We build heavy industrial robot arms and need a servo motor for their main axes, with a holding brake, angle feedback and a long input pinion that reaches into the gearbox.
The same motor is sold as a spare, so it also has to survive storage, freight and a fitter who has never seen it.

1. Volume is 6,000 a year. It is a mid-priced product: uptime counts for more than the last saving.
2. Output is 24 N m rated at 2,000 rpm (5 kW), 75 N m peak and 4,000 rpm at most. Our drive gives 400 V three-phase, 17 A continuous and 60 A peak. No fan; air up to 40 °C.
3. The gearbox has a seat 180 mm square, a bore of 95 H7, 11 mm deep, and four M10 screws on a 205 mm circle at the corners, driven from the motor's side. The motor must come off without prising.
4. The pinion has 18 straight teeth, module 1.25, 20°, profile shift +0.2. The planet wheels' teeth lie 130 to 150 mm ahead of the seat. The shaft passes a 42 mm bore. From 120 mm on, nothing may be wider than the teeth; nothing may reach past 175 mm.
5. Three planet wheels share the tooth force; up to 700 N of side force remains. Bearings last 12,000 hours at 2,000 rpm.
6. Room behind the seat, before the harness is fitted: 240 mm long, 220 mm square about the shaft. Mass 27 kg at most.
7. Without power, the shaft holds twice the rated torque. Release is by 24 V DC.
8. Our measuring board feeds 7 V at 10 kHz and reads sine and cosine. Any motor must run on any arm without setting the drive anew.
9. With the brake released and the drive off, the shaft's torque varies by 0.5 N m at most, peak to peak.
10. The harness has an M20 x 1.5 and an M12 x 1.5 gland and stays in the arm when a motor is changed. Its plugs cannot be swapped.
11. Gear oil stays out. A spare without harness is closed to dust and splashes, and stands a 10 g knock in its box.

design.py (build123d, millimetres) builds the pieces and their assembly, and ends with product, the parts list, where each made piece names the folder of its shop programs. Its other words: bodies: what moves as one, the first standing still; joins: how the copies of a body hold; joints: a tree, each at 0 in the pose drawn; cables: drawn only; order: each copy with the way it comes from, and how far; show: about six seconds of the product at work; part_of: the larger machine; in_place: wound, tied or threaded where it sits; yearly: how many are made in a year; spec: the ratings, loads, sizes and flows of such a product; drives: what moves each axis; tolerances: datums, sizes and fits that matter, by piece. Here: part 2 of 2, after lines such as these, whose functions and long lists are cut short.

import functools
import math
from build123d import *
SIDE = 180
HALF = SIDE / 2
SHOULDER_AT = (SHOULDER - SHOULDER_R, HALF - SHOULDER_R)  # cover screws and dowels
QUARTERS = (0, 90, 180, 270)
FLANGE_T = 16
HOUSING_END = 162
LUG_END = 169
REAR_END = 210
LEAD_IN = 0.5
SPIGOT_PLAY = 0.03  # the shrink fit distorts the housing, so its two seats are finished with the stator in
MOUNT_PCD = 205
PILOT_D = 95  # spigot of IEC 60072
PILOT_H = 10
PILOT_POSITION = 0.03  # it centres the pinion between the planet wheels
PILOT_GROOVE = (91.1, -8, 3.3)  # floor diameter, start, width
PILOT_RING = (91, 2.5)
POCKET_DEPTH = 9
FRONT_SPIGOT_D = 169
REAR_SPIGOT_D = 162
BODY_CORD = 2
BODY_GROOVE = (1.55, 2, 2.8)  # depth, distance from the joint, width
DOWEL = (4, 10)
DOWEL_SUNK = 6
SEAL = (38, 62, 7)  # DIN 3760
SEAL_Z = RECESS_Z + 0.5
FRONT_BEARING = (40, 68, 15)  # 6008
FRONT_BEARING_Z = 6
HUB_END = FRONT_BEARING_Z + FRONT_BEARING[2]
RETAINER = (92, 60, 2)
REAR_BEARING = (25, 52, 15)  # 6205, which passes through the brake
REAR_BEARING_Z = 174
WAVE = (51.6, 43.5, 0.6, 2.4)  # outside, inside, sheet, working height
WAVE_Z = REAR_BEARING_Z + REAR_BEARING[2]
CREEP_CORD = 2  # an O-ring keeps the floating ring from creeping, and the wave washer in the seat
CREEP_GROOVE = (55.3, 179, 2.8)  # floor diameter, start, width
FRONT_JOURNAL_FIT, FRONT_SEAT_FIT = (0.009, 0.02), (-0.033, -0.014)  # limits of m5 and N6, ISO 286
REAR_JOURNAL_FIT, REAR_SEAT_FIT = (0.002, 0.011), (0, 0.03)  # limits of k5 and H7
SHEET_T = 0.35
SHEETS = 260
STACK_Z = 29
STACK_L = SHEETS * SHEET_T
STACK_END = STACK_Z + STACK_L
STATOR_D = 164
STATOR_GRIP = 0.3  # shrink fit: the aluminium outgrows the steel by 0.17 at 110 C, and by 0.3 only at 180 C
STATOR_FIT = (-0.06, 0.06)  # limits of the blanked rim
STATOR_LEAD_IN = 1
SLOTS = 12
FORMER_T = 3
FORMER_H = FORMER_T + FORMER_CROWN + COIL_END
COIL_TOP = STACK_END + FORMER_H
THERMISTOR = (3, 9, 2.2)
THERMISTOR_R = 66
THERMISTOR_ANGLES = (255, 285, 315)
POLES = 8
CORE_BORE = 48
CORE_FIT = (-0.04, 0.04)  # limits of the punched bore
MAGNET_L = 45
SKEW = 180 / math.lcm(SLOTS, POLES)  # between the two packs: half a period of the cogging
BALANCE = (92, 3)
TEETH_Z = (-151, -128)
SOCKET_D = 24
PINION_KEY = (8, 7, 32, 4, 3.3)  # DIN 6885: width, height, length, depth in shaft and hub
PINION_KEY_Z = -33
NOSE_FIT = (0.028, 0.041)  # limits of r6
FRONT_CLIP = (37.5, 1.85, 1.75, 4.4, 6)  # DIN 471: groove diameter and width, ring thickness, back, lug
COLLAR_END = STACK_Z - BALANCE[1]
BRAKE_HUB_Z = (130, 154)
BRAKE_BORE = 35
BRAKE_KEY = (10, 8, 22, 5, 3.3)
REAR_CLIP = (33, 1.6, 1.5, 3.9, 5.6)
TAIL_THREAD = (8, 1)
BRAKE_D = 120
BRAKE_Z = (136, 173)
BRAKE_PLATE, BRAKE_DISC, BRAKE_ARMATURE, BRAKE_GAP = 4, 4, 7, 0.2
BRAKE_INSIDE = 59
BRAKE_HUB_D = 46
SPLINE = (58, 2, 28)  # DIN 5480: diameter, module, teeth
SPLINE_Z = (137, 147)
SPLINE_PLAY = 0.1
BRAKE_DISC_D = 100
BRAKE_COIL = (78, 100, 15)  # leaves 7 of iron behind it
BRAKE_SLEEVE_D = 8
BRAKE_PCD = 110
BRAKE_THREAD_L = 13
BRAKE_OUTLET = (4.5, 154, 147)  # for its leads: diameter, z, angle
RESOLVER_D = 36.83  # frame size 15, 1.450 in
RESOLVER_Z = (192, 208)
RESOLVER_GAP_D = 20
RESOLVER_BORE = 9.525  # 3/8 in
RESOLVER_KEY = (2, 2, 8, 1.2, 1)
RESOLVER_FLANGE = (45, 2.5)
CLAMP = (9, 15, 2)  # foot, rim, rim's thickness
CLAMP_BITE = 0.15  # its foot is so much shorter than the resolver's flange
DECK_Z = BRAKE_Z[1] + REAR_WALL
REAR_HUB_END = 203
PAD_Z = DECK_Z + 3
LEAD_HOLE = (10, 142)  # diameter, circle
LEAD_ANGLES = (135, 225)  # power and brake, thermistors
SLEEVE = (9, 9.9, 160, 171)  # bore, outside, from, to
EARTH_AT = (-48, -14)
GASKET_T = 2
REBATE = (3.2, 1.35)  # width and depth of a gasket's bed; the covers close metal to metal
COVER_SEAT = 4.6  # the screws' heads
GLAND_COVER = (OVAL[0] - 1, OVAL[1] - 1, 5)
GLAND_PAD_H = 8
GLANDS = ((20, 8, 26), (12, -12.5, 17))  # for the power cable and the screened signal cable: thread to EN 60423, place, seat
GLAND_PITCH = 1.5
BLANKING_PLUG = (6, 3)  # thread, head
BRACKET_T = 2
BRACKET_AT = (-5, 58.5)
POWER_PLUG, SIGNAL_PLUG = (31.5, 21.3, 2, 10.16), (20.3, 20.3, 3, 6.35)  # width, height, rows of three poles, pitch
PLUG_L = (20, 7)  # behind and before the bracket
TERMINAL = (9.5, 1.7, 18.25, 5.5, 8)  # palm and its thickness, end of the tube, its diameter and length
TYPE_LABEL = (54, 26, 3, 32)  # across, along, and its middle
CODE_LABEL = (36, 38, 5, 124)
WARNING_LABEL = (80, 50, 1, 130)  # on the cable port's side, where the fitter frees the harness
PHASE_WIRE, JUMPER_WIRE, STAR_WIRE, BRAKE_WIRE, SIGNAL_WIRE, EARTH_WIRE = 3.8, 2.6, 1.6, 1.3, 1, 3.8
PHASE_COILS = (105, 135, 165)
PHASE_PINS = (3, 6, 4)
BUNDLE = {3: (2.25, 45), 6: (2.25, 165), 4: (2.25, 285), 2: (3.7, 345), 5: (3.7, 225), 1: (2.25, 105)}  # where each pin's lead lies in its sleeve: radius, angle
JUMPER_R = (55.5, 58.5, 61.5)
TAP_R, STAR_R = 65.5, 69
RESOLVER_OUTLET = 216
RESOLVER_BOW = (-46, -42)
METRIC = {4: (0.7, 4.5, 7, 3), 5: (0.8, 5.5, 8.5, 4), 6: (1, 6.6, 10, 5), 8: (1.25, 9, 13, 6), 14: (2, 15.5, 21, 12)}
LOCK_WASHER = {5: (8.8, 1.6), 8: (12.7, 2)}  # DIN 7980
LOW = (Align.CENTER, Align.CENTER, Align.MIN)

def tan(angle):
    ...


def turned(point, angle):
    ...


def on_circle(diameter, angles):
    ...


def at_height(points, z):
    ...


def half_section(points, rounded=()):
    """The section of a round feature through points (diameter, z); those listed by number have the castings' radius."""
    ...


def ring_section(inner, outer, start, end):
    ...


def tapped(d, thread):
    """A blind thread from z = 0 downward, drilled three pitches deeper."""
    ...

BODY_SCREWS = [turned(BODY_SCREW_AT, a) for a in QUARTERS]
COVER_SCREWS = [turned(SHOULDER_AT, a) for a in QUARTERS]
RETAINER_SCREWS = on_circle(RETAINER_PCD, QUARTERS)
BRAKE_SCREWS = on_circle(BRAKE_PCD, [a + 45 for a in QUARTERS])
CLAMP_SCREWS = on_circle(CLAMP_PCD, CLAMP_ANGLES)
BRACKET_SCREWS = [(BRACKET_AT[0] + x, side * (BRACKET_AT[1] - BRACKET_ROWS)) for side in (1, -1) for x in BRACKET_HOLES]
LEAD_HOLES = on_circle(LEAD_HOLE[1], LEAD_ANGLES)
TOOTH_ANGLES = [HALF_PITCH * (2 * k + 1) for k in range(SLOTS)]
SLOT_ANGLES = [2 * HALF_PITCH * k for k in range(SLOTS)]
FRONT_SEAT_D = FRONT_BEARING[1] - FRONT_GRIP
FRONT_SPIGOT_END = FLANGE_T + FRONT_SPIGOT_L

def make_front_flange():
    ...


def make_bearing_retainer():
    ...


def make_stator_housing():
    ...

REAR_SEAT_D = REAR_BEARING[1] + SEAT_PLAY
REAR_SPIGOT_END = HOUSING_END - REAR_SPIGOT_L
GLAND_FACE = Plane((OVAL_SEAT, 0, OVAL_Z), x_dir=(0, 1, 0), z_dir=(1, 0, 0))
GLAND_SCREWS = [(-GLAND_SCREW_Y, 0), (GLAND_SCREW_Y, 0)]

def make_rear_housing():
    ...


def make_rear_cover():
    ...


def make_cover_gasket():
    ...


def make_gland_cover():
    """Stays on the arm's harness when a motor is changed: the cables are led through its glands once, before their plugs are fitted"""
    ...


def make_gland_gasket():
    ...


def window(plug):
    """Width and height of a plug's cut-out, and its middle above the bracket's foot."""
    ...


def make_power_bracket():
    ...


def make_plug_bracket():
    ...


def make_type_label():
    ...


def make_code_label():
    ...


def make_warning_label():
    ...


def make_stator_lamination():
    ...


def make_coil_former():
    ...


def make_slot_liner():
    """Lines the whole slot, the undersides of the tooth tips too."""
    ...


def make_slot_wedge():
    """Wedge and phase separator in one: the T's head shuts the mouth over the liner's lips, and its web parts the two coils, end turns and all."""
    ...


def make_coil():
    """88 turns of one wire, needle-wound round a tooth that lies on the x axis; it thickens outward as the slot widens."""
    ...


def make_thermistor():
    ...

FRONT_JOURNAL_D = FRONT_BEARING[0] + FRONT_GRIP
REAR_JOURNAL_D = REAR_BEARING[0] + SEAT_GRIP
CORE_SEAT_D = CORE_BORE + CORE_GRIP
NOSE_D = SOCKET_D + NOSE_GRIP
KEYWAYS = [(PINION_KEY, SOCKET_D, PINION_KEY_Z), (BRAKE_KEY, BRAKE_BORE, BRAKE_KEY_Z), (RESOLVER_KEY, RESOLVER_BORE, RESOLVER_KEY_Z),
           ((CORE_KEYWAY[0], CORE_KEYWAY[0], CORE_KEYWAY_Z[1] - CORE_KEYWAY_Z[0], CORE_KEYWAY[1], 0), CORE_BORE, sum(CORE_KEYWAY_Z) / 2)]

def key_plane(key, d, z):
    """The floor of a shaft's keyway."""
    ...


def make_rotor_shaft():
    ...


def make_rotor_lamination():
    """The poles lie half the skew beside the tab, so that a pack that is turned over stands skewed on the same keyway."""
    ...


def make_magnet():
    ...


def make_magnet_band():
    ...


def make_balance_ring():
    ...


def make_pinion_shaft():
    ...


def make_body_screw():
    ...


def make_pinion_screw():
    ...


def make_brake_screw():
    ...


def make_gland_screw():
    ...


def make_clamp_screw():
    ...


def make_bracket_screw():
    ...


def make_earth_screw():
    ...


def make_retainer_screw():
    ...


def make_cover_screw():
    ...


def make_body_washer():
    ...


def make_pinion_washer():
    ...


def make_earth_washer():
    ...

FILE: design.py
def make_resolver_nut():
    with BuildPart() as nut:
        revolve(half_section([(TAIL_THREAD[0], 0), (13, 0), (15.2, 0.8), (15.2, 3.2), (13, 4), (TAIL_THREAD[0], 4)]), Axis.Z)
        with BuildSketch():
            RegularPolygon(6.5, 6, major_radius=False)
        extrude(amount=4, mode=Mode.INTERSECT)
    return nut.part


def make_dowel():
    with BuildPart() as dowel:
        Cylinder(DOWEL[0] / 2, DOWEL[1], align=LOW)
        chamfer(dowel.edges().filter_by(GeomType.CIRCLE), 0.4)
    return dowel.part


def parallel_key(size):
    with BuildPart() as key:
        with BuildSketch():
            SlotOverall(size[2], size[0])
        extrude(amount=size[1])
        chamfer(key.edges().group_by(Axis.Z)[0] + key.edges().group_by(Axis.Z)[-1], min(0.3, size[0] / 10))
    return key.part


def make_pinion_key():
    return parallel_key(PINION_KEY)


def make_brake_key():
    return parallel_key(BRAKE_KEY)


def make_resolver_key():
    return parallel_key(RESOLVER_KEY)


def circlip(size):
    groove, _, thickness, back, lug = size
    inner, gap, wide, hole = groove / 2, 5.6, 5, 2.5
    across = (gap + wide) / 2
    with BuildPart() as ring:
        with BuildSketch():
            with Locations((0, 0.2 * back)):
                Circle(inner + 0.8 * back)
            with Locations((-across, -0.6 * inner), (across, -0.6 * inner)):
                Rectangle(wide, inner + lug, align=(Align.CENTER, Align.MAX))
            Circle(inner + lug, mode=Mode.INTERSECT)
            Circle(inner, mode=Mode.SUBTRACT)
            Rectangle(gap, inner + 2 * lug, align=(Align.CENTER, Align.MAX), mode=Mode.SUBTRACT)
            down = math.sqrt((inner + lug - hole) ** 2 - across**2)
            with Locations((-across, -down), (across, -down)):
                Circle(hole / 2, mode=Mode.SUBTRACT)
        extrude(amount=thickness)
    return ring.part


def make_front_circlip():
    return circlip(FRONT_CLIP)


def make_brake_circlip():
    return circlip(REAR_CLIP)


def o_ring(bore, cord):
    with BuildPart() as ring:
        Torus((bore + cord) / 2, cord / 2)
    return ring.part


def make_pilot_o_ring():
    return o_ring(*PILOT_RING)


def make_front_o_ring():
    return o_ring(FRONT_SPIGOT_D - 2 * BODY_CORD, BODY_CORD)


def make_rear_o_ring():
    return o_ring(REAR_SPIGOT_D - 2 * BODY_CORD, BODY_CORD)


def make_bearing_o_ring():
    return o_ring(REAR_BEARING[1], CREEP_CORD)


def make_shaft_seal():
    """The open side, with the garter spring, faces the oil at +z."""
    r, h, w = SEAL[0] / 2, (SEAL[1] - SEAL[0]) / 2, SEAL[2]
    case = [(0.93, 0), (1, 0.1), (1, 0.9), (0.93, 1), (0.76, 1), (0.72, 0.95), (0.72, 0.28)]
    lip = [(0.3, 0.28), (0.25, 0.42), (0.3, 0.56), (0.3, 0.76), (0.36, 0.8), (0.36, 0.88), (0.3, 0.95), (0.23, 0.95), (0, 0.72), (0.205, 0.28), (0.2, 0.2), (0, 0.1), (0, 0.04), (0.22, 0)]
    with BuildPart() as seal:
        with BuildSketch(Plane.XZ):
            Polygon(*[(r + a * h, b * w) for a, b in case], *[(r + a * w, b * w) for a, b in lip], align=None)
            with Locations((r + 0.34 * w, 0.66 * w)):
                Circle(0.07 * w)
        revolve(axis=Axis.Z)
    return seal.part


def ball_track(size, play=0.0):
    """The ring that a bearing's balls sweep."""
    bore, outside, width = size
    with BuildPart() as track:
        with Locations((0, 0, width / 2)):
            Torus((bore + outside) / 4, 0.15 * (outside - bore) + play)
    return track.part


def inner_ring(size):
    bore, outside, width = size
    with BuildPart() as ring:
        revolve(ring_section(bore, bore + 0.32 * (outside - bore), 0, width), Axis.Z)
        add(ball_track(size, 0.05), mode=Mode.SUBTRACT)
    return ring.part


def outer_ring(size):
    """With the balls, which run in the inner ring's groove, and the two seals, which lie back from its faces."""
    bore, outside, width = size
    lip, land = bore + 0.32 * (outside - bore) + 0.1, outside - 0.3 * (outside - bore)
    with BuildPart() as ring:
        revolve(half_section([(lip, 0.5), (land, 0.5), (land, 0), (outside, 0), (outside, width), (land, width), (land, width - 0.5), (lip, width - 0.5)]), Axis.Z)
        add(ball_track(size))
    return ring.part


def make_front_inner_ring():
    return inner_ring(FRONT_BEARING)


def make_front_outer_ring():
    return outer_ring(FRONT_BEARING)


def make_rear_inner_ring():
    return inner_ring(REAR_BEARING)


def make_rear_outer_ring():
    return outer_ring(REAR_BEARING)


def make_wave_washer():
    outside, inside, sheet, high = WAVE
    wave = (high - sheet) / 2
    rim = lambda d: Edge.make_spline([(*turned((d / 2, 0), a), wave + wave * math.cos(math.radians(3 * a))) for a in range(0, 360, 10)], periodic=True)
    with BuildPart() as washer:
        extrude(Face.make_surface_from_curves(rim(inside), rim(outside)), amount=sheet, dir=(0, 0, 1))
    return washer.part


DISC_Z = BRAKE_Z[0] + BRAKE_PLATE
ARMATURE_Z = DISC_Z + BRAKE_DISC
POLE_Z = ARMATURE_Z + BRAKE_ARMATURE + BRAKE_GAP
BRAKE_SLEEVES = on_circle(BRAKE_PCD, (90, 210, 330))


def make_brake_body():
    """With a flat back; its springs, 1600 N in all, stand in the outer pole and are not drawn"""
    with BuildPart() as body:
        revolve(half_section([(BRAKE_INSIDE, POLE_Z), (BRAKE_D, POLE_Z), (BRAKE_D, BRAKE_Z[1] - 1), (BRAKE_D - 2, BRAKE_Z[1]), (BRAKE_INSIDE, BRAKE_Z[1])]), Axis.Z)
        revolve(ring_section(*BRAKE_COIL[:2], POLE_Z, POLE_Z + BRAKE_COIL[2]), Axis.Z, mode=Mode.SUBTRACT)
        # friction plate, on three sleeves
        revolve(ring_section(BRAKE_INSIDE, BRAKE_D, BRAKE_Z[0], DISC_Z), Axis.Z)
        with Locations(*at_height(BRAKE_SLEEVES, DISC_Z)):
            Cylinder(BRAKE_SLEEVE_D / 2, POLE_Z - DISC_Z, align=LOW)
        with Locations(*at_height(BRAKE_SCREWS, BRAKE_Z[1])):
            add(tapped(6, BRAKE_THREAD_L), mode=Mode.SUBTRACT)
        with Locations(Rot(Z=BRAKE_OUTLET[2]) * Pos(BRAKE_D / 2, 0, BRAKE_OUTLET[1]) * Rot(Y=90)):
            Cylinder(BRAKE_OUTLET[0] / 2, BRAKE_D - BRAKE_COIL[1] + 2, mode=Mode.SUBTRACT)
    return body.part


def make_brake_coil():
    with BuildPart() as coil:
        revolve(ring_section(*BRAKE_COIL[:2], POLE_Z + 0.5, POLE_Z + BRAKE_COIL[2]), Axis.Z)
    return coil.part


def make_brake_armature():
    with BuildPart() as armature:
        revolve(ring_section(BRAKE_INSIDE, BRAKE_D - 1, ARMATURE_Z, ARMATURE_Z + BRAKE_ARMATURE), Axis.Z)
        with Locations(*at_height(BRAKE_SLEEVES, ARMATURE_Z)):
            Cylinder(BRAKE_SLEEVE_D / 2 + 0.05, BRAKE_ARMATURE, align=LOW, mode=Mode.SUBTRACT)
    return armature.part


def spline_outline(room, play):
    """The hub's teeth, with straight flanks; with room at root and tip and play on the flanks, the disc's bore."""
    d, module, teeth = SPLINE
    tip, pitch = d / 2 - 0.1 * module + room, module * teeth / 2
    flank = [(r, module * math.pi / 4 + play / 2 + (pitch - r) * tan(30)) for r in (tip - module - 0.3, tip)]
    with BuildSketch() as outline:
        Circle(tip - module)
        with PolarLocations(0, teeth):
            Polygon(*[(r, -y) for r, y in flank], *flank[::-1], align=None)
    return outline.sketch


def hub_keyway(key, bore, span):
    with BuildPart() as keyway:
        with Locations((0, 0, span[0])):
            Box(bore / 2 + key[4], key[0], span[1] - span[0], align=(Align.MIN, Align.CENTER, Align.MIN))
    return keyway.part


def make_brake_hub():
    (start, end), tip = SPLINE_Z, SPLINE[0]
    with BuildPart() as hub:
        extrude(Plane.XY.offset(start) * spline_outline(0, 0), end - start)
        revolve(half_section([(tip, end - 2), (tip, end), (tip - 4, end)]), Axis.Z, mode=Mode.SUBTRACT)  # lead-in for the disc
        revolve(ring_section(0, BRAKE_HUB_D, *BRAKE_HUB_Z), Axis.Z)
        revolve(ring_section(0, BRAKE_BORE, *BRAKE_HUB_Z), Axis.Z, mode=Mode.SUBTRACT)
        add(hub_keyway(BRAKE_KEY, BRAKE_BORE, BRAKE_HUB_Z), mode=Mode.SUBTRACT)
    return hub.part


def make_brake_disc():
    """Floats on the hub's spline, and so runs free on both sides when the brake is open."""
    with BuildPart() as disc:
        with BuildSketch(Plane.XY.offset(DISC_Z)):
            Circle(BRAKE_DISC_D / 2)
            add(spline_outline(0.1 * SPLINE[1], SPLINE_PLAY), mode=Mode.SUBTRACT)
        extrude(amount=BRAKE_DISC)
    return disc.part


def make_resolver_stator():
    with BuildPart() as stator:
        revolve(ring_section(RESOLVER_GAP_D + 0.6, RESOLVER_D, *RESOLVER_Z), Axis.Z)
        chamfer(stator.edges().filter_by(GeomType.CIRCLE), LEAD_IN)
        revolve(ring_section(RESOLVER_D, RESOLVER_FLANGE[0], REAR_HUB_END, REAR_HUB_END + RESOLVER_FLANGE[1]), Axis.Z)
    return stator.part


def make_resolver_rotor():
    with BuildPart() as rotor:
        revolve(ring_section(RESOLVER_BORE, RESOLVER_GAP_D, *RESOLVER_Z), Axis.Z)
        add(hub_keyway(RESOLVER_KEY, RESOLVER_BORE, RESOLVER_Z), mode=Mode.SUBTRACT)
    return rotor.part


def make_resolver_clamp():
    foot, rim, thickness = CLAMP
    step = RESOLVER_FLANGE[1]
    with BuildPart() as clamp:
        revolve(half_section([(METRIC[4][1], CLAMP_BITE), (foot, CLAMP_BITE), (foot, step), (rim, step), (rim, step + thickness), (METRIC[4][1], step + thickness)]), Axis.Z)
    return clamp.part


def plug(size, key_side, contact, wire):
    """A panel socket along x, with two sprung arms that catch behind the bracket; a rib in its mouth keys it."""
    (width, height, rows, pitch), (behind, before) = size, PLUG_L
    outer, arm = window(size)[0] / 2 - 0.1, 1
    with BuildPart() as shell:
        with BuildSketch(Plane.YZ.offset(-behind)):
            RectangleRounded(width, height, 1)
        extrude(amount=behind + before)
        with BuildSketch(Plane.YZ):
            RectangleRounded(window(size)[0] + 3, height + 3, 1)
        extrude(amount=1.5)
        with BuildSketch():
            Polygon((-behind, width / 2), (2 - behind, width / 2), (2 - behind, outer - arm), (-0.3, outer - arm), (-0.3, outer), (-BRACKET_T, outer), (-BRACKET_T, outer + 0.6), (-5, outer), (-behind, outer), align=None)
            mirror(about=Plane.XZ)
        extrude(amount=3, both=True)
        with BuildSketch(Plane.YZ.offset(before)):
            RectangleRounded(width - 2, height - 2, 0.5)
            with Locations((key_side * pitch / 2, height / 2 - 1)):
                Rectangle(1.5, 3, mode=Mode.SUBTRACT)
            with GridLocations(pitch, pitch, 3, rows):
                Circle(contact / 2, mode=Mode.SUBTRACT)
        extrude(amount=-before, mode=Mode.SUBTRACT)
        with BuildSketch(Plane.YZ.offset(-behind)):
            with GridLocations(pitch, pitch, 3, rows):
                Circle(wire / 2)
        extrude(amount=3, mode=Mode.SUBTRACT)
    return shell.part


def make_power_plug():
    return plug(POWER_PLUG, 1, 4, 6)


def make_resolver_plug():
    return plug(SIGNAL_PLUG, -1, 2, 3.6)


def make_earth_terminal():
    palm, thickness, end, tube, barrel = TERMINAL
    with BuildPart() as terminal:
        with BuildSketch():
            Circle(palm / 2)
            Rectangle(palm / 2 + 0.1, palm, align=(Align.MIN, Align.CENTER))
            Circle(2.65, mode=Mode.SUBTRACT)
        extrude(amount=thickness)
        for x, width, height, r in ((palm / 2, palm, thickness, 0.3), (end - barrel, tube, tube, tube / 2 - 0.1)):
            with BuildSketch(Plane.YZ.offset(x)):
                RectangleRounded(width, height, r, align=(Align.CENTER, Align.MIN))
        loft()
        with BuildSketch(Plane.YZ.offset(end - barrel)):
            with Locations((0, tube / 2)):
                Circle(tube / 2)
                Circle(EARTH_WIRE / 2, mode=Mode.SUBTRACT)
        extrude(amount=barrel)
    return terminal.part


def make_lead_sleeve():
    with BuildPart() as sleeve:
        revolve(ring_section(*SLEEVE[:2], 0, SLEEVE[3] - SLEEVE[2]), Axis.Z)
    return sleeve.part


def blanking_plug(d, head):
    """Shuts a gland's thread on a spare motor."""
    length, height = BLANKING_PLUG
    with BuildPart() as screw:
        revolve(half_section([(0, -length), (d - 1.4, -length), (d, 0.7 - length), (d, 0), (head, 0), (head, height - 0.6), (head - 1.2, height), (0, height)]), Axis.Z)
        with Locations((0, 0, height)):
            Box(head, 2, height, mode=Mode.SUBTRACT)
    return screw.part


def make_blanking_plug():
    return blanking_plug(GLANDS[0][0], 24)


def make_signal_blanking_plug():
    return blanking_plug(GLANDS[1][0], 15)


# Places: the motor lies on a flat, its shaft pointing to -x

MOTOR = Location(Plane((0, 0, HALF), x_dir=(0, 1, 0), z_dir=(1, 0, 0)))


def at(z, point=(0, 0), angle=0, forward=False):
    return MOTOR * Pos(*point, z) * Rot(Z=angle) * Rot(X=180 * forward)


def on_gland(height, point=(0, 0)):
    return MOTOR * GLAND_FACE.location * Pos(*point, height)


def on_top(size):
    return MOTOR * Plane((size[2], HALF, size[3]), x_dir=(-1, 0, 0), z_dir=(0, 1, 0)).location


def on_port_side(size):
    return MOTOR * Plane((HALF, size[2], size[3]), x_dir=(0, 1, 0), z_dir=(1, 0, 0)).location


def in_pack(sheet):
    """The rear pack is turned over."""
    over = sheet >= SHEETS / 2
    return at(STACK_Z + (sheet + over) * SHEET_T, forward=over)


def on_bracket(side, plug):
    return (BRACKET_AT[0], side * BRACKET_AT[1], PAD_Z + window(plug)[2])


POWER_AT, SIGNAL_AT = on_bracket(1, POWER_PLUG), on_bracket(-1, SIGNAL_PLUG)
MAGNET_ANGLES = [side * SKEW / 2 + k * 360 / POLES for side in (1, -1) for k in range(POLES)]
GROOVE_MIDDLE = BODY_GROOVE[1] + BODY_GROOVE[2] / 2
MAGNET_Z = [STACK_Z + (STACK_L / 2 - MAGNET_L) / 2 + row * STACK_L / 2 for row in (0, 1)]

if __name__ == "__main__":
    stator_sheet, rotor_sheet, liner, wedge, former, coil = make_stator_lamination(), make_rotor_lamination(), make_slot_liner(), make_slot_wedge(), make_coil_former(), make_coil()
    thermistor, magnet, balance_ring, clamp, dowel = make_thermistor(), make_magnet(), make_balance_ring(), make_resolver_clamp(), make_dowel()
    body_screw, body_washer, retainer_screw, brake_screw = make_body_screw(), make_body_washer(), make_retainer_screw(), make_brake_screw()
    clamp_screw, bracket_screw, cover_screw, gland_screw, sleeve = make_clamp_screw(), make_bracket_screw(), make_cover_screw(), make_gland_screw(), make_lead_sleeve()
    assembly = Compound(children=[
        MOTOR * make_stator_housing(),  # Stator housing-1
        MOTOR * make_front_flange(),  # Front flange-1
        MOTOR * make_rear_housing(),  # Rear housing-1
        at(REAR_END) * make_rear_cover(),  # Rear cover-1
        at(REAR_END + REBATE[1] - GASKET_T) * make_cover_gasket(),  # Cover gasket-1
        *[at(REAR_END + COVER_SEAT, p) * cover_screw for p in COVER_SCREWS],  # Cover screw
        *[at(POCKET_DEPTH, p, forward=True) * body_screw for p in BODY_SCREWS],  # Body screw
        *[at(LUG_END + LOCK_WASHER[8][1], p) * body_screw for p in BODY_SCREWS],  # Body screw
        *[at(LUG_END, p) * body_washer for p in BODY_SCREWS],  # Body washer
        *[at(z, SHOULDER_AT) * dowel for z in (FLANGE_T + DOWEL_SUNK - DOWEL[1], HOUSING_END - DOWEL_SUNK)],  # Dowel
        *[at(SLEEVE[2], p) * sleeve for p in LEAD_HOLES],  # Lead sleeve
        at(PILOT_GROOVE[1] + PILOT_GROOVE[2] / 2) * make_pilot_o_ring(),  # Pilot O-ring-1
        at(FLANGE_T + GROOVE_MIDDLE) * make_front_o_ring(),  # Front O-ring-1
        at(HOUSING_END - GROOVE_MIDDLE) * make_rear_o_ring(),  # Rear O-ring-1
        on_top(TYPE_LABEL) * make_type_label(),  # Type label-1
        on_top(CODE_LABEL) * make_code_label(),  # Code label-1
        on_port_side(WARNING_LABEL) * make_warning_label(),  # Warning label-1
        *[at(STACK_Z + k * SHEET_T) * stator_sheet for k in range(SHEETS)],  # Stator lamination
        at(STACK_Z, forward=True) * former,  # Coil former-1
        at(STACK_END) * former,  # Coil former-2
        *[at(STACK_Z - FORMER_T, angle=a) * liner for a in SLOT_ANGLES],  # Slot liner
        *[at(STACK_Z - FORMER_H, angle=a) * wedge for a in SLOT_ANGLES],  # Slot wedge
        *[at(STACK_Z + STACK_L / 2, angle=a) * coil for a in TOOTH_ANGLES],  # Coil
        *[at(COIL_TOP, turned((THERMISTOR_R, 0), a), a) * thermistor for a in THERMISTOR_ANGLES],  # Thermistor
        MOTOR * make_rotor_shaft(),  # Rotor shaft-1
        *[at(z) * balance_ring for z in (COLLAR_END, STACK_END)],  # Balance ring
        *[in_pack(k) * rotor_sheet for k in range(SHEETS)],  # Rotor lamination
        *[at(MAGNET_Z[k // POLES], angle=a) * magnet for k, a in enumerate(MAGNET_ANGLES)],  # Magnet
        at(STACK_Z) * make_magnet_band(),  # Magnet band-1
        MOTOR * make_pinion_shaft(),  # Pinion shaft-1
        MOTOR * key_plane(*KEYWAYS[0]).location * make_pinion_key(),  # Pinion key-1
        at(TEETH_Z[0], forward=True) * make_pinion_washer(),  # Pinion washer-1
        at(TEETH_Z[0] - LOCK_WASHER[5][1], forward=True) * make_pinion_screw(),  # Pinion screw-1
        at(SEAL_Z + SEAL[2], forward=True) * make_shaft_seal(),  # Shaft seal-1
        at(FRONT_BEARING_Z) * make_front_inner_ring(),  # Front inner ring-1
        at(FRONT_BEARING_Z) * make_front_outer_ring(),  # Front outer ring-1
        at(FRONT_BEARING_Z - FRONT_CLIP[2]) * make_front_circlip(),  # Front circlip-1
        at(HUB_END) * make_bearing_retainer(),  # Bearing retainer-1
        *[at(HUB_END + RETAINER[2], p) * retainer_screw for p in RETAINER_SCREWS],  # Retainer screw
        at(REAR_BEARING_Z) * make_rear_inner_ring(),  # Rear inner ring-1
        at(REAR_BEARING_Z) * make_rear_outer_ring(),  # Rear outer ring-1
        at(WAVE_Z) * make_wave_washer(),  # Wave washer-1
        at(CREEP_GROOVE[1] + CREEP_GROOVE[2] / 2) * make_bearing_o_ring(),  # Bearing O-ring-1
        MOTOR * make_brake_body(),  # Brake body-1
        MOTOR * make_brake_coil(),  # Brake coil-1
        MOTOR * make_brake_armature(),  # Brake armature-1
        MOTOR * make_brake_disc(),  # Brake disc-1
        MOTOR * make_brake_hub(),  # Brake hub-1
        MOTOR * key_plane(*KEYWAYS[1]).location * make_brake_key(),  # Brake key-1
        at(BRAKE_HUB_Z[1]) * make_brake_circlip(),  # Brake circlip-1
        *[at(DECK_Z, p) * brake_screw for p in BRAKE_SCREWS],  # Brake screw
        MOTOR * make_resolver_stator(),  # Resolver stator-1
        MOTOR * make_resolver_rotor(),  # Resolver rotor-1
        MOTOR * key_plane(*KEYWAYS[2]).location * make_resolver_key(),  # Resolver key-1
        at(RESOLVER_Z[1]) * make_resolver_nut(),  # Resolver nut-1
        *[at(REAR_HUB_END, p) * clamp for p in CLAMP_SCREWS],  # Resolver clamp
        *[at(REAR_HUB_END + RESOLVER_FLANGE[1] + CLAMP[2], p) * clamp_screw for p in CLAMP_SCREWS],  # Clamp screw
        at(PAD_Z, POWER_AT[:2]) * make_power_bracket(),  # Power bracket-1
        at(PAD_Z, SIGNAL_AT[:2]) * make_plug_bracket(),  # Plug bracket-1
        *[at(PAD_Z + BRACKET_T, p) * bracket_screw for p in BRACKET_SCREWS],  # Bracket screw
        MOTOR * Pos(POWER_AT) * make_power_plug(),  # Power plug-1
        MOTOR * Pos(SIGNAL_AT) * make_resolver_plug(),  # Resolver plug-1
        at(PAD_Z, EARTH_AT, 90) * make_earth_terminal(),  # Earth terminal-1
        at(PAD_Z + TERMINAL[1], EARTH_AT) * make_earth_washer(),  # Earth washer-1
        at(PAD_Z + TERMINAL[1] + LOCK_WASHER[5][1], EARTH_AT) * make_earth_screw(),  # Earth screw-1
        on_gland(REBATE[1] - GASKET_T) * make_gland_gasket(),  # Gland gasket-1
        on_gland(0) * make_gland_cover(),  # Gland cover-1
        *[on_gland(GLAND_COVER[2], p) * gland_screw for p in GLAND_SCREWS],  # Gland screw
        on_gland(GLAND_PAD_H, (GLANDS[0][1], 0)) * make_blanking_plug(),  # Blanking plug-1
        on_gland(GLAND_PAD_H, (GLANDS[1][1], 0)) * make_signal_blanking_plug(),  # Signal blanking plug-1
    ])


def world(x, y, z):
    return [z, x, y + HALF]


def polar(r, angle, z=0):
    return (*turned((r, 0), angle), z)


def lead(d, colour, *way):
    """A wire through pairs of point and heading."""
    return {"d": d, "finish": f"{colour} plastic", "through": [["frame", world(*point), [heading[2], *heading[:2]]] for point, heading in way]}


def around(r, z, *angles):
    sense = math.copysign(90, angles[-1] - angles[0])
    return [(polar(r, a, z), polar(1, a + sense)) for a in angles]


def through_floor(hole, pin):
    """Through a sleeve in the rear housing's floor, side by side."""
    (x, y), (dx, dy, _) = LEAD_HOLES[hole], polar(*BUNDLE[pin])
    return [((x + dx, y + dy, z), (0, 0, 1)) for z in SLEEVE[2:]]


def into_pin(plug, pin):
    (x, y, z), (_, _, rows, pitch) = plug
    row, column = divmod(pin - 1, 3)
    return [((x - PLUG_L[0] + depth, y + (column - 1) * pitch, z + (row - (rows - 1) / 2) * pitch), (1, 0, 0)) for depth in (-3, 3)]

def cables():
    power, feedback = (POWER_AT, POWER_PLUG), (SIGNAL_AT, SIGNAL_PLUG)
    leads = []
    # each phase: a lead to its first coil, and a ring from there to the starts of the other three, so that the four lie in parallel
    for first, pin, r, colour in zip(PHASE_COILS, PHASE_PINS, JUMPER_R, ("brown", "black", "grey")):
        swing = LEAD_ANGLES[0] - first
        start = (polar(TAP_R, first + swing / 5, COIL_TOP), (*turned((0.3, swing / 25), first), 1))
        leads.append(lead(PHASE_WIRE, colour, start, *through_floor(0, pin), *into_pin(power, pin)))
        leads += [lead(JUMPER_WIRE, colour, *around(r, COIL_TOP + JUMPER_WIRE / 2, a + 2, a + 25, a + 45, a + 65, a + 88)) for a in range(first - 90, first + 180, 90)]
    # the ends of three neighbours meet in a star point of their own
    leads += [lead(STAR_WIRE, "white", *around(STAR_R, COIL_TOP + STAR_WIRE / 2, a + q + 1, a + q + 15, a + q + 29)) for q in QUARTERS for a in PHASE_COILS[:2]]
    for side, colour, pin in ((-1, "red", 2), (1, "blue", 5)):
        outlet = [(polar(d / 2, BRAKE_OUTLET[2] + side, BRAKE_OUTLET[1]), polar(1, BRAKE_OUTLET[2])) for d in (BRAKE_COIL[1], BRAKE_D)]
        leads.append(lead(BRAKE_WIRE, colour, *outlet, *through_floor(0, pin), *into_pin(power, pin)))
    _, _, end, tube, barrel = TERMINAL
    leads.append(lead(EARTH_WIRE, "#8fc31f", *[((EARTH_AT[0], EARTH_AT[1] + y, PAD_Z + tube / 2), (0, 1, 0)) for y in (end - barrel, end + 4 * EARTH_WIRE)], *into_pin(power, 1)))
    # thermistors in series
    sensor_z, half = COIL_TOP + THERMISTOR[2] / 2, math.degrees(THERMISTOR[1] / 2 / THERMISTOR_R)
    near, far = THERMISTOR_ANGLES[0], THERMISTOR_ANGLES[-1]
    leads += [lead(SIGNAL_WIRE, "blue", *around(THERMISTOR_R, sensor_z, a + half, b - half)) for a, b in zip(THERMISTOR_ANGLES, THERMISTOR_ANGLES[1:])]
    leads.append(lead(SIGNAL_WIRE, "blue", *around(THERMISTOR_R, sensor_z, near - half, near - 10), *through_floor(1, 2), *into_pin(feedback, 2)))
    leads.append(lead(SIGNAL_WIRE, "blue", (polar(THERMISTOR_R, far + half, sensor_z), polar(1, far + 90)), (polar(STAR_R, far + 11, COIL_TOP + 6), polar(1, far + 11, 1.5)),
                      *around(LEAD_HOLE[1] / 2, COIL_TOP + 12, far + 3, far - 20, far - 45, far - 70), *through_floor(1, 1), *into_pin(feedback, 1)))
    for k, colour in enumerate(("red", "yellow", "white", "black", "blue", "green")):
        pin, angle, (row, column) = 4 + k, RESOLVER_OUTLET + 5 * (2 * (k % 3) + k // 3), divmod(k, 3)
        bow = ((RESOLVER_BOW[0] + 3 * column + 1.5 * row, RESOLVER_BOW[1], SIGNAL_AT[2] + 3 + 4 * row), (0, -1, 0))
        leads.append(lead(SIGNAL_WIRE, colour, (polar(RESOLVER_D / 2, angle, RESOLVER_Z[1] - 1.2), polar(1, angle)), bow, *into_pin(feedback, pin)))
    return leads


def copies(name, count, first=1):
    return [f"{name}-{k}" for k in range(first, first + count)]


def made(folder, material, finish, **more):
    return {"folder": folder, "material": material, "finish": finish, **more}


def bought(name, material, finish, grams, **more):
    return {"bought": name, "material": material, "finish": finish, "grams": grams, **more}


def put(names, way, travel):
    return {"put": [names] if isinstance(names, str) else names, "from": way, "travel": travel}


def register(d, z, size, **more):
    return {"at": [0, d / 2, z], "size": size, **more}


def fitted(d, z, nominal, limits):
    """A seat that is drawn at d, and whose limits count from its nominal size."""
    return register(d, z, [round(nominal + limit - d, 3) for limit in limits])


SPIGOTS = {"Front flange": (FRONT_SPIGOT_D, FRONT_SPIGOT_END - 1, FLANGE_T + 1), "Rear housing": (REAR_SPIGOT_D, REAR_SPIGOT_END + 1, HOUSING_END - 1)}  # seat, and the lands on both sides of the O-ring
SPIGOT_LANDS = {shield: [register(d - SPIGOT_PLAY, z, "js6") for z in lands] for shield, (d, *lands) in SPIGOTS.items()}
ORANGE = "#ee7418 paint"
FRONT, REAR, NEAR, FAR, ABOVE = [-1, 0, 0], [1, 0, 0], [0, -1, 0], [0, 1, 0], [0, 0, 1]
STATOR_SHEETS, ROTOR_SHEETS = copies("Stator lamination", SHEETS), copies("Rotor lamination", SHEETS)
PACKS = {"front pack": ROTOR_SHEETS[:SHEETS // 2], "rear pack": ROTOR_SHEETS[SHEETS // 2:]}
LINERS, WEDGES, COILS, MAGNETS = copies("Slot liner", SLOTS), copies("Slot wedge", SLOTS), copies("Coil", SLOTS), copies("Magnet", 2 * POLES)
BRAKE = "spring-applied holding brake 55 N m, 24 V DC 25 W, splined disc, 120 x 37"
RESOLVER = "brushless resolver size 15, flanged, 36.83 x 16, bore 9.525 with keyway, 7 V 10 kHz"
LOCKED = [("Body screw", 4, "Stator housing-1"), ("Retainer screw", 4, "Front flange-1"), ("Brake screw", 4, "Brake body-1"), ("Resolver nut", 1, "Rotor shaft-1"), ("Pinion screw", 1, "Rotor shaft-1"),
          ("Clamp screw", 3, "Rear housing-1"), ("Bracket screw", 4, "Rear housing-1"), ("Cover screw", 4, "Rear housing-1"), ("Gland screw", 2, "Rear housing-1")]
HOT_RUNNING = "fkm seals, polyurea grease for 160 C"
FRONT_BALLS, REAR_BALLS = f"ball bearing 6008-2RS C4, 40 x 68 x 15, {HOT_RUNNING}", f"ball bearing 6205-2RS C3, 25 x 52 x 15, {HOT_RUNNING}"
SIDE_LOAD = 700  # N, the most that the pinion may be pushed aside: the reducer's planet wheels share the tooth force to within a tenth

product = {
    "name": "Robot main-axis servo motor with brake, resolver and input pinion",
    "yearly": 6000,
    "part_of": "heavy industrial robot arm",
    "pieces": {
        "Stator housing": made("stator_housing", "aluminium 6063-T6", ORANGE),
        "Front flange": made("front_flange", "aluminium A356", "aluminium"),
        "Rear housing": made("rear_housing", "aluminium A356", ORANGE),
        "Rear cover": made("rear_cover", "aluminium A380", ORANGE),
        "Gland cover": made("gland_cover", "aluminium A380", ORANGE),
        "Cover gasket": made("cover_gasket", "foam", "black rubber"),  # closed-cell silicone sponge for 200 C with an adhesive back
        "Gland gasket": made("gland_gasket", "foam", "black rubber"),  # the same sponge
        "Type label": made("type_label", "PET", "white plastic"),
        "Code label": made("code_label", "PET", "white plastic"),
        "Warning label": made("warning_label", "PET", "yellow plastic"),  # printed with the general warning sign and "Arm can fall: prop or sling it before you loosen a screw"
        "Stator lamination": made("stator_lamination", "electrical steel M270-35A", "steel"),
        "Coil former": made("coil_former", "PBT-GF30 V0", "black plastic"),
        "Slot liner": made("slot_liner", "PET", "white plastic"),  # polyester film faced with aramid paper
        "Slot wedge": made("slot_wedge", "PET", "white plastic"),
        "Rotor shaft": made("rotor_shaft", "alloy steel 42CrMo4", "bright steel"),
        "Rotor lamination": made("rotor_lamination", "electrical steel M270-35A", "steel"),
        "Balance ring": made("balance_ring", "stainless steel 304", "stainless steel"),
        "Pinion shaft": made("pinion_shaft", "case-hardening steel 16MnCr5", "bright steel"),
        "Bearing retainer": made("bearing_retainer", "steel DC01", "zinc steel"),
        "Power bracket": made("power_bracket", "galvanised steel DX51D", "zinc steel"),
        "Plug bracket": made("plug_bracket", "galvanised steel DX51D", "zinc steel"),
        "Coil": bought("enamelled copper wire 1.0 mm, grade 2, class H, 88 turns, impregnated", "copper", "copper", 160),
        "Thermistor": bought("PTC thermistor 130 C, DIN 44081", "ceramic in ptfe", "blue plastic", 0.3),
        "Magnet": bought("arc magnet NdFeB N42UH, R48 x R44 x 45, 39.5 deg", "neodymium", "nickel", 43),
        "Magnet band": bought("glass-fibre banding tape with epoxy, 0.3 mm", "glass fibre", "#b9b48a plastic", 14),
        "Front inner ring": bought(FRONT_BALLS, "bearing steel 100Cr6", "bright steel", 60),
        "Front outer ring": bought(FRONT_BALLS, "bearing steel 100Cr6", "bright steel", 135),
        "Rear inner ring": bought(REAR_BALLS, "bearing steel 100Cr6", "bright steel", 40),
        "Rear outer ring": bought(REAR_BALLS, "bearing steel 100Cr6", "bright steel", 90),
        "Wave washer": bought("wave spring washer for bearing 6205, 51.6 x 43.5 x 0.6, 100 N", "spring steel", "bright steel", 2.85),
        "Shaft seal": bought("rotary shaft seal 38 x 62 x 7, type AS, fkm", "rubber FKM", "#3a2a22 rubber", 28),
        "Pilot O-ring": {"bought": "ORING 91x2.5", "material": "rubber FKM", "finish": "black rubber"},
        "Front O-ring": {"bought": "ORING 165x2", "material": "rubber FKM", "finish": "black rubber"},
        "Rear O-ring": {"bought": "ORING 158x2", "material": "rubber FKM", "finish": "black rubber"},
        "Bearing O-ring": {"bought": "ORING 52x2", "material": "rubber FKM", "finish": "black rubber"},
        "Front circlip": bought("shaft circlip DIN 471 40 x 1.75, groove 37.5 x 1.85", "spring steel", "blackened spring steel", 6, flexible=True),
        "Brake circlip": bought("shaft circlip DIN 471 35 x 1.5, groove 33 x 1.6", "spring steel", "blackened spring steel", 4, flexible=True),
        "Pinion key": bought("parallel key DIN6885 A 8 x 7 x 32, steel C45", "steel C45", "bright steel", 13),
        "Brake key": bought("parallel key DIN6885 A 10 x 8 x 22, steel C45", "steel C45", "bright steel", 12),
        "Resolver key": bought("parallel key DIN6885 A 2 x 2 x 8, steel C45", "steel C45", "bright steel", 0.2),
        "Brake body": bought(BRAKE, "mild steel S235", "zinc steel", 1370,
                             threads=[{"male": False, "d": 6, "pitch": 1, "from": [x, y, BRAKE_Z[1]], "to": [x, y, BRAKE_Z[1] - BRAKE_THREAD_L]} for x, y in BRAKE_SCREWS]),
        "Brake coil": bought(BRAKE, "copper, potted", "copper", 260),
        "Brake armature": bought(BRAKE, "mild steel S235", "nitrided grey steel", 450),
        "Brake disc": bought(BRAKE, "steel disc with linings", "black linings", 110),
        "Brake hub": bought("brake hub, spline DIN 5480 58 x 2 x 28, bore 35 with keyway", "steel C45", "blackened steel", 190),
        "Resolver stator": bought(RESOLVER, "laminated silicon steel", "steel", 75),
        "Resolver rotor": bought(RESOLVER, "laminated silicon steel", "steel", 25),
        "Resolver clamp": bought("synchro clamp, M4", "stainless steel 303", "stainless steel", 3.5),
        "Resolver nut": {"bought": "ISO4035 M8x1"},
        "Power plug": bought("panel power connector 6 poles, pitch 10.16, 630 V 65 A a contact, key A", "PBT-GF30 V0", "white plastic", 32),
        "Resolver plug": bought("panel connector 9 poles, pitch 6.35, gold contacts, key B", "PA6 V0", "black plastic", 12),
        "Earth terminal": bought("bare ring terminal 6 mm2, M5", "copper, tinned", "tin", 2.2),
        "Lead sleeve": bought("glass-silicone sleeving 9 x 0.45, 4 kV, cut to 11 mm", "silicone", "#a5482f rubber", 0.2),
        **{name: bought(f"slotted brass blanking plug M{d} x {GLAND_PITCH} with its O-ring, IP68", "brass", "nickel-plated", grams,
                        threads=[{"male": True, "d": d, "pitch": GLAND_PITCH, "from": [0, 0, 0], "to": [0, 0, -BLANKING_PLUG[0]]}])
           for name, (d, _, _), grams in zip(("Blanking plug", "Signal blanking plug"), GLANDS, (24, 9))},
        "Dowel": {"bought": "ISO2338 4x10"},
        "Body screw": {"bought": "ISO4762 M8x25", "finish": ORANGE},  # tightened to 10 N m, which the castings bear under its head
        "Body washer": bought("spring lock washer M8, DIN 7980, square section, 8.1 x 12.7 x 2", "zinc steel", ORANGE, 1.1),
        "Cover screw": {"bought": "ISO10642 M5x14", "finish": ORANGE},
        "Gland screw": {"bought": "ISO4762 M5x12", "finish": ORANGE},
        "Pinion screw": {"bought": "ISO4762 M5x110", "finish": "zinc steel"},
        "Pinion washer": bought("spring lock washer M5, DIN 7980, square section, 5.1 x 8.8 x 1.6", "zinc steel", "zinc steel", 0.4),
        "Retainer screw": {"bought": "ISO7380 M4x10"},
        "Brake screw": {"bought": "ISO4762 M6x16"},
        "Clamp screw": {"bought": "ISO4762 M4x10"},
        "Bracket screw": {"bought": "ISO4762 M4x8"},
        "Earth screw": {"bought": "ISO4762 M5x10", "finish": "zinc steel"},
        "Earth washer": bought("spring lock washer M5, DIN 7980, square section, 5.1 x 8.8 x 1.6", "zinc steel", "zinc steel", 0.4),
    },
    "bodies": {
        "frame": ["Stator housing-1"],
        "rotor": ["Rotor shaft-1", *copies("Balance ring", 2), *ROTOR_SHEETS, *MAGNETS, "Magnet band-1", "Pinion shaft-1", "Pinion key-1", "Pinion washer-1", "Pinion screw-1", "Front inner ring-1",
                  "Front circlip-1", "Rear inner ring-1", "Brake hub-1", "Brake disc-1", "Brake key-1", "Brake circlip-1", "Resolver rotor-1", "Resolver key-1", "Resolver nut-1"],
    },
    "joins": [
        *[[a, b, "glue"] for sheets in (STATOR_SHEETS, *PACKS.values()) for a, b in zip(sheets, sheets[1:])],  # bonding varnish
        *[[sheet, "Stator housing-1", "press"] for sheet in STATOR_SHEETS[int(STATOR_LEAD_IN / SHEET_T):]],  # the first lie in the lead-in
        *[[sheet, "Rotor shaft-1", "press"] for sheet in ROTOR_SHEETS],
        ["Coil former-1", STATOR_SHEETS[0], "glue"], ["Coil former-2", STATOR_SHEETS[-1], "glue"],  # impregnating resin, here and down to the thermistors
        *[[liner, coil, "glue"] for liner, coil in zip(LINERS, COILS)],
        *[[wedge, liner, "glue"] for wedge, liner in zip(WEDGES, LINERS)],
        *[[coil, former, "glue"] for coil in COILS for former in copies("Coil former", 2)],
        *[[f"Thermistor-{k + 1}", COILS[TOOTH_ANGLES.index(a)], "glue"] for k, a in enumerate(THERMISTOR_ANGLES)],
        *[[magnet, ROTOR_SHEETS[SHEETS // 4 + k // POLES * SHEETS // 2], "glue"] for k, magnet in enumerate(MAGNETS)],  # epoxy, to every sheet under it
        *[["Magnet band-1", magnet, "glue"] for magnet in MAGNETS],
        ["Balance ring-1", ROTOR_SHEETS[0], "glue"], ["Balance ring-2", ROTOR_SHEETS[-1], "glue"],
        *[[part, "Rotor shaft-1", "press"] for part in (*copies("Balance ring", 2), "Front inner ring-1", "Rear inner ring-1", "Brake hub-1", "Pinion shaft-1")],
        ["Shaft seal-1", "Front flange-1", "press"], ["Front outer ring-1", "Front flange-1", "press"],
        *[[dowel, "Stator housing-1", "press"] for dowel in copies("Dowel", 2)],
        ["Power plug-1", "Power bracket-1", "snap"], ["Resolver plug-1", "Plug bracket-1", "snap"],
        ["Cover gasket-1", "Rear cover-1", "glue"], ["Gland gasket-1", "Gland cover-1", "glue"],
        *[[sleeve, "Rear housing-1", "glue"] for sleeve in copies("Lead sleeve", 2)],  # silicone; the leads slide in them
        *[[screw, part, "glue"] for name, count, part in LOCKED for screw in copies(name, count)],  # locking fluid that hand tools undo
        ["Type label-1", "Stator housing-1", "glue"], ["Code label-1", "Stator housing-1", "glue"], ["Warning label-1", "Stator housing-1", "glue"],
    ],
    "joints": [{"name": "shaft", "type": "hinge", "on": "frame", "moves": "rotor", "at": world(0, 0, FRONT_BEARING_Z), "axis": REAR}],
    "drives": [{"joint": "shaft", "by": ["Coil-1", "Magnet-1"], "rated": 24, "peak": 75, "speed": 24000, "brake": True}],
    # Supplies; drive, measuring board and stop circuit stand in the robot's cabinet and arm, whose power and signal cables come in through a gland each:
    #   400 V three-phase from the axis' drive, which limits the current, 17 A rated, 60 A peak: power plug pins 3, 4 and 6 (65 A each), a 6 mm2 lead to each phase, 2.5 mm2 rings (30 A at most) to its coils
    #   24 V DC 1.1 A from the brake output: pins 2 (+) and 5 (-) to the brake coil; the stop button cuts both, and the springs close the brake
    #   protective earth: pin 1, 6 mm2 to the earth screw; the screws and bare joint faces carry it on to housing, flange and covers
    #   7 V 10 kHz 50 mA from the measuring board: resolver plug pins 4 and 7; sine on 5 and 8, cosine on 6 and 9; the pairs' screens end on pin 3 and are earthed at the board
    #   thermistor loop to the drive's PTC input, 2.5 V: resolver plug pins 1 and 2
    "cables": cables(),
    "order": [
        {"group": "stator", "steps": [
            {"put": STATOR_SHEETS[:1]},
            *[put(sheet, REAR, 5) for sheet in STATOR_SHEETS[1:]],
            put("Coil former-1", FRONT, 20), put("Coil former-2", REAR, 20), put(LINERS, REAR, 110),
            {"put": COILS, "in_place": "wound"},
            put(WEDGES, REAR, 110), put(copies("Thermistor", 3), REAR, 10)]},
        *[{"group": name, "steps": [{"put": sheets[:1]}, *[put(sheet, REAR, 5) for sheet in sheets[1:]]]} for name, sheets in PACKS.items()],  # stacked on pins, and baked
        {"group": "rotor", "steps": [
            {"put": ["Rotor shaft-1"]}, put("Pinion key-1", FAR, 20),
            put("Pinion shaft-1", FRONT, 45),  # its socket alone is warmed to 250 C by induction, and goes home in one stroke; a tube backs the bare shaft at the brake hub's shoulder
            put("Pinion washer-1", FRONT, 10), put("Pinion screw-1", FRONT, 115),
            put("Balance ring-1", REAR, 190),  # from here on, a tube over the pinion backs the shaft at its collar
            put("@front pack", REAR, 190), put("@rear pack", REAR, 145), put("Balance ring-2", REAR, 100),  # each pack goes on at 180 C, in one stroke
            *[put(magnet, [0, *turned((1, 0), a)], 15) for magnet, a in zip(MAGNETS, MAGNET_ANGLES)],
            {"put": ["Magnet band-1"], "in_place": "wound"},
            put("Brake key-1", FAR, 45), put("Brake hub-1", REAR, 90), put("Brake circlip-1", REAR, 65),
            put(["Rear inner ring-1", "Rear outer ring-1"], REAR, 45), put("Resolver key-1", FAR, 45)]},
        {"group": "front shield", "steps": [
            {"put": ["Front flange-1"]}, put(["Front inner ring-1", "Front outer ring-1"], REAR, 25), put("Bearing retainer-1", REAR, 10), put(copies("Retainer screw", 4), REAR, 20),
            put("Front O-ring-1", REAR, 10), put("@rotor", REAR, 190),  # a tube over the pinion backs the bearing's inner ring
            put("Front circlip-1", FRONT, 170), put("Shaft seal-1", FRONT, 165)]},  # a thin sleeve takes the seal's lips over the teeth and the seam
        {"group": "rear shield", "steps": [
            {"put": ["Rear housing-1"]}, put("Wave washer-1", FRONT, 40), put("Bearing O-ring-1", FRONT, 30),
            put(["Brake body-1", "Brake coil-1", "Brake armature-1", "Brake disc-1"], FRONT, 25), put(copies("Brake screw", 4), REAR, 55),  # the disc is centred on a mandrel, and the springs keep it there
            put("Rear O-ring-1", FRONT, 25), put(copies("Lead sleeve", 2), FRONT, 40)]},
        *[{"group": name.lower(), "steps": [{"put": [f"{name}-1"]}, put(gasket, way, 15)]} for name, gasket, way in (("Rear cover", "Cover gasket-1", FRONT), ("Gland cover", "Gland gasket-1", NEAR))],
        {"put": ["Stator housing-1"]},
        put("@stator", FRONT, 120),  # with the housing at 150 C; once it is cold, its spigot seats are finished true to the stator's bore
        put("Dowel-1", FRONT, 15), put("Dowel-2", REAR, 15),
        put("@front shield", FRONT, 205), put(copies("Body screw", 4), FRONT, 35),
        put("@rear shield", REAR, 85), put(copies("Body washer", 4), REAR, 45), put(copies("Body screw", 4, 5), REAR, 70),  # over the bearing; the shaft is turned until the spline enters
        put(["Resolver stator-1", "Resolver rotor-1"], REAR, 25), put("Resolver nut-1", REAR, 15), put(copies("Resolver clamp", 3), REAR, 15),
        put(copies("Clamp screw", 3), REAR, 20),  # tightened once the stator is turned to read zero, while direct current in the winding holds the rotor
        put("Earth terminal-1", REAR, 35), put("Earth washer-1", REAR, 35), put("Earth screw-1", REAR, 40),
        put(["Power bracket-1", "Plug bracket-1"], REAR, 35), put(copies("Bracket screw", 4), REAR, 40),
        {"put": ["Power plug-1", "Resolver plug-1"], "path": [[0, PLUG_L[0] + 1, 0], [35, 0, 0]]},
        put("@rear cover", REAR, 15), put(copies("Cover screw", 4), REAR, 20),
        put("@gland cover", FAR, 10), put(copies("Gland screw", 2), FAR, 20), put(["Blanking plug-1", "Signal blanking plug-1"], FAR, 15),
        put("Pilot O-ring-1", FRONT, 155), put(["Type label-1", "Code label-1"], ABOVE, 10), put("Warning label-1", FAR, 10),
    ],
    "tolerances": {
        "Stator housing": {"features": [*[register(d, z, "JS6") for d, z, _ in SPIGOTS.values()], register(STATOR_D, STACK_Z + STACK_L / 2, "JS7")]},
        "Stator lamination": {"features": [register(STATOR_D + STATOR_GRIP, SHEET_T / 2, list(STATOR_FIT))]},
        "Front flange": {"features": [*SPIGOT_LANDS["Front flange"], *[register(PILOT_D, z, "h7", position=PILOT_POSITION) for z in (-1, 1 - PILOT_H)],
                                      fitted(FRONT_SEAT_D, FRONT_BEARING_Z + 3, FRONT_BEARING[1], FRONT_SEAT_FIT)]},
        "Rear housing": {"features": [*SPIGOT_LANDS["Rear housing"], *[fitted(REAR_SEAT_D, z, REAR_BEARING[1], REAR_SEAT_FIT) for z in (REAR_BEARING_Z + 3, WAVE_Z - 3)]]},
        "Rotor shaft": {"features": [fitted(NOSE_D, PINION_KEY_Z, SOCKET_D, NOSE_FIT), fitted(FRONT_JOURNAL_D, FRONT_BEARING_Z + 3, FRONT_BEARING[0], FRONT_JOURNAL_FIT),
                                     register(CORE_SEAT_D, STACK_Z + STACK_L / 2, "js5"), fitted(REAR_JOURNAL_D, REAR_BEARING_Z + 3, REAR_BEARING[0], REAR_JOURNAL_FIT)]},
        "Rotor lamination": {"features": [register(CORE_BORE, SHEET_T / 2, list(CORE_FIT))]},
        "Balance ring": {"features": [register(CORE_BORE, BALANCE[1] / 2, "H7")]},
    },
    "show": [{"move": {"shaft": 720}, "seconds": 2}, {"move": {"shaft": 630}, "seconds": 1}, {"move": {"shaft": -360}, "seconds": 2}, {"move": {"shaft": 0}, "seconds": 1}],
    "spec": {"grams": 27000, "size": [None, None, SIDE], "volts": 400, "watts": 5000,
             "loads": [{"joint": "shaft", "newton_metres": 75}, {"on": "Pinion shaft-1", "newtons": SIDE_LOAD, "way": [0, 0, -1], "at": world(0, 0, sum(TEETH_Z) / 2)}],
             "mates": [["Front flange-1", f"PCD {MOUNT_PCD}"], *[["Gland cover-1", f"M{d}x{GLAND_PITCH}"] for d, _, _ in GLANDS]]},
}
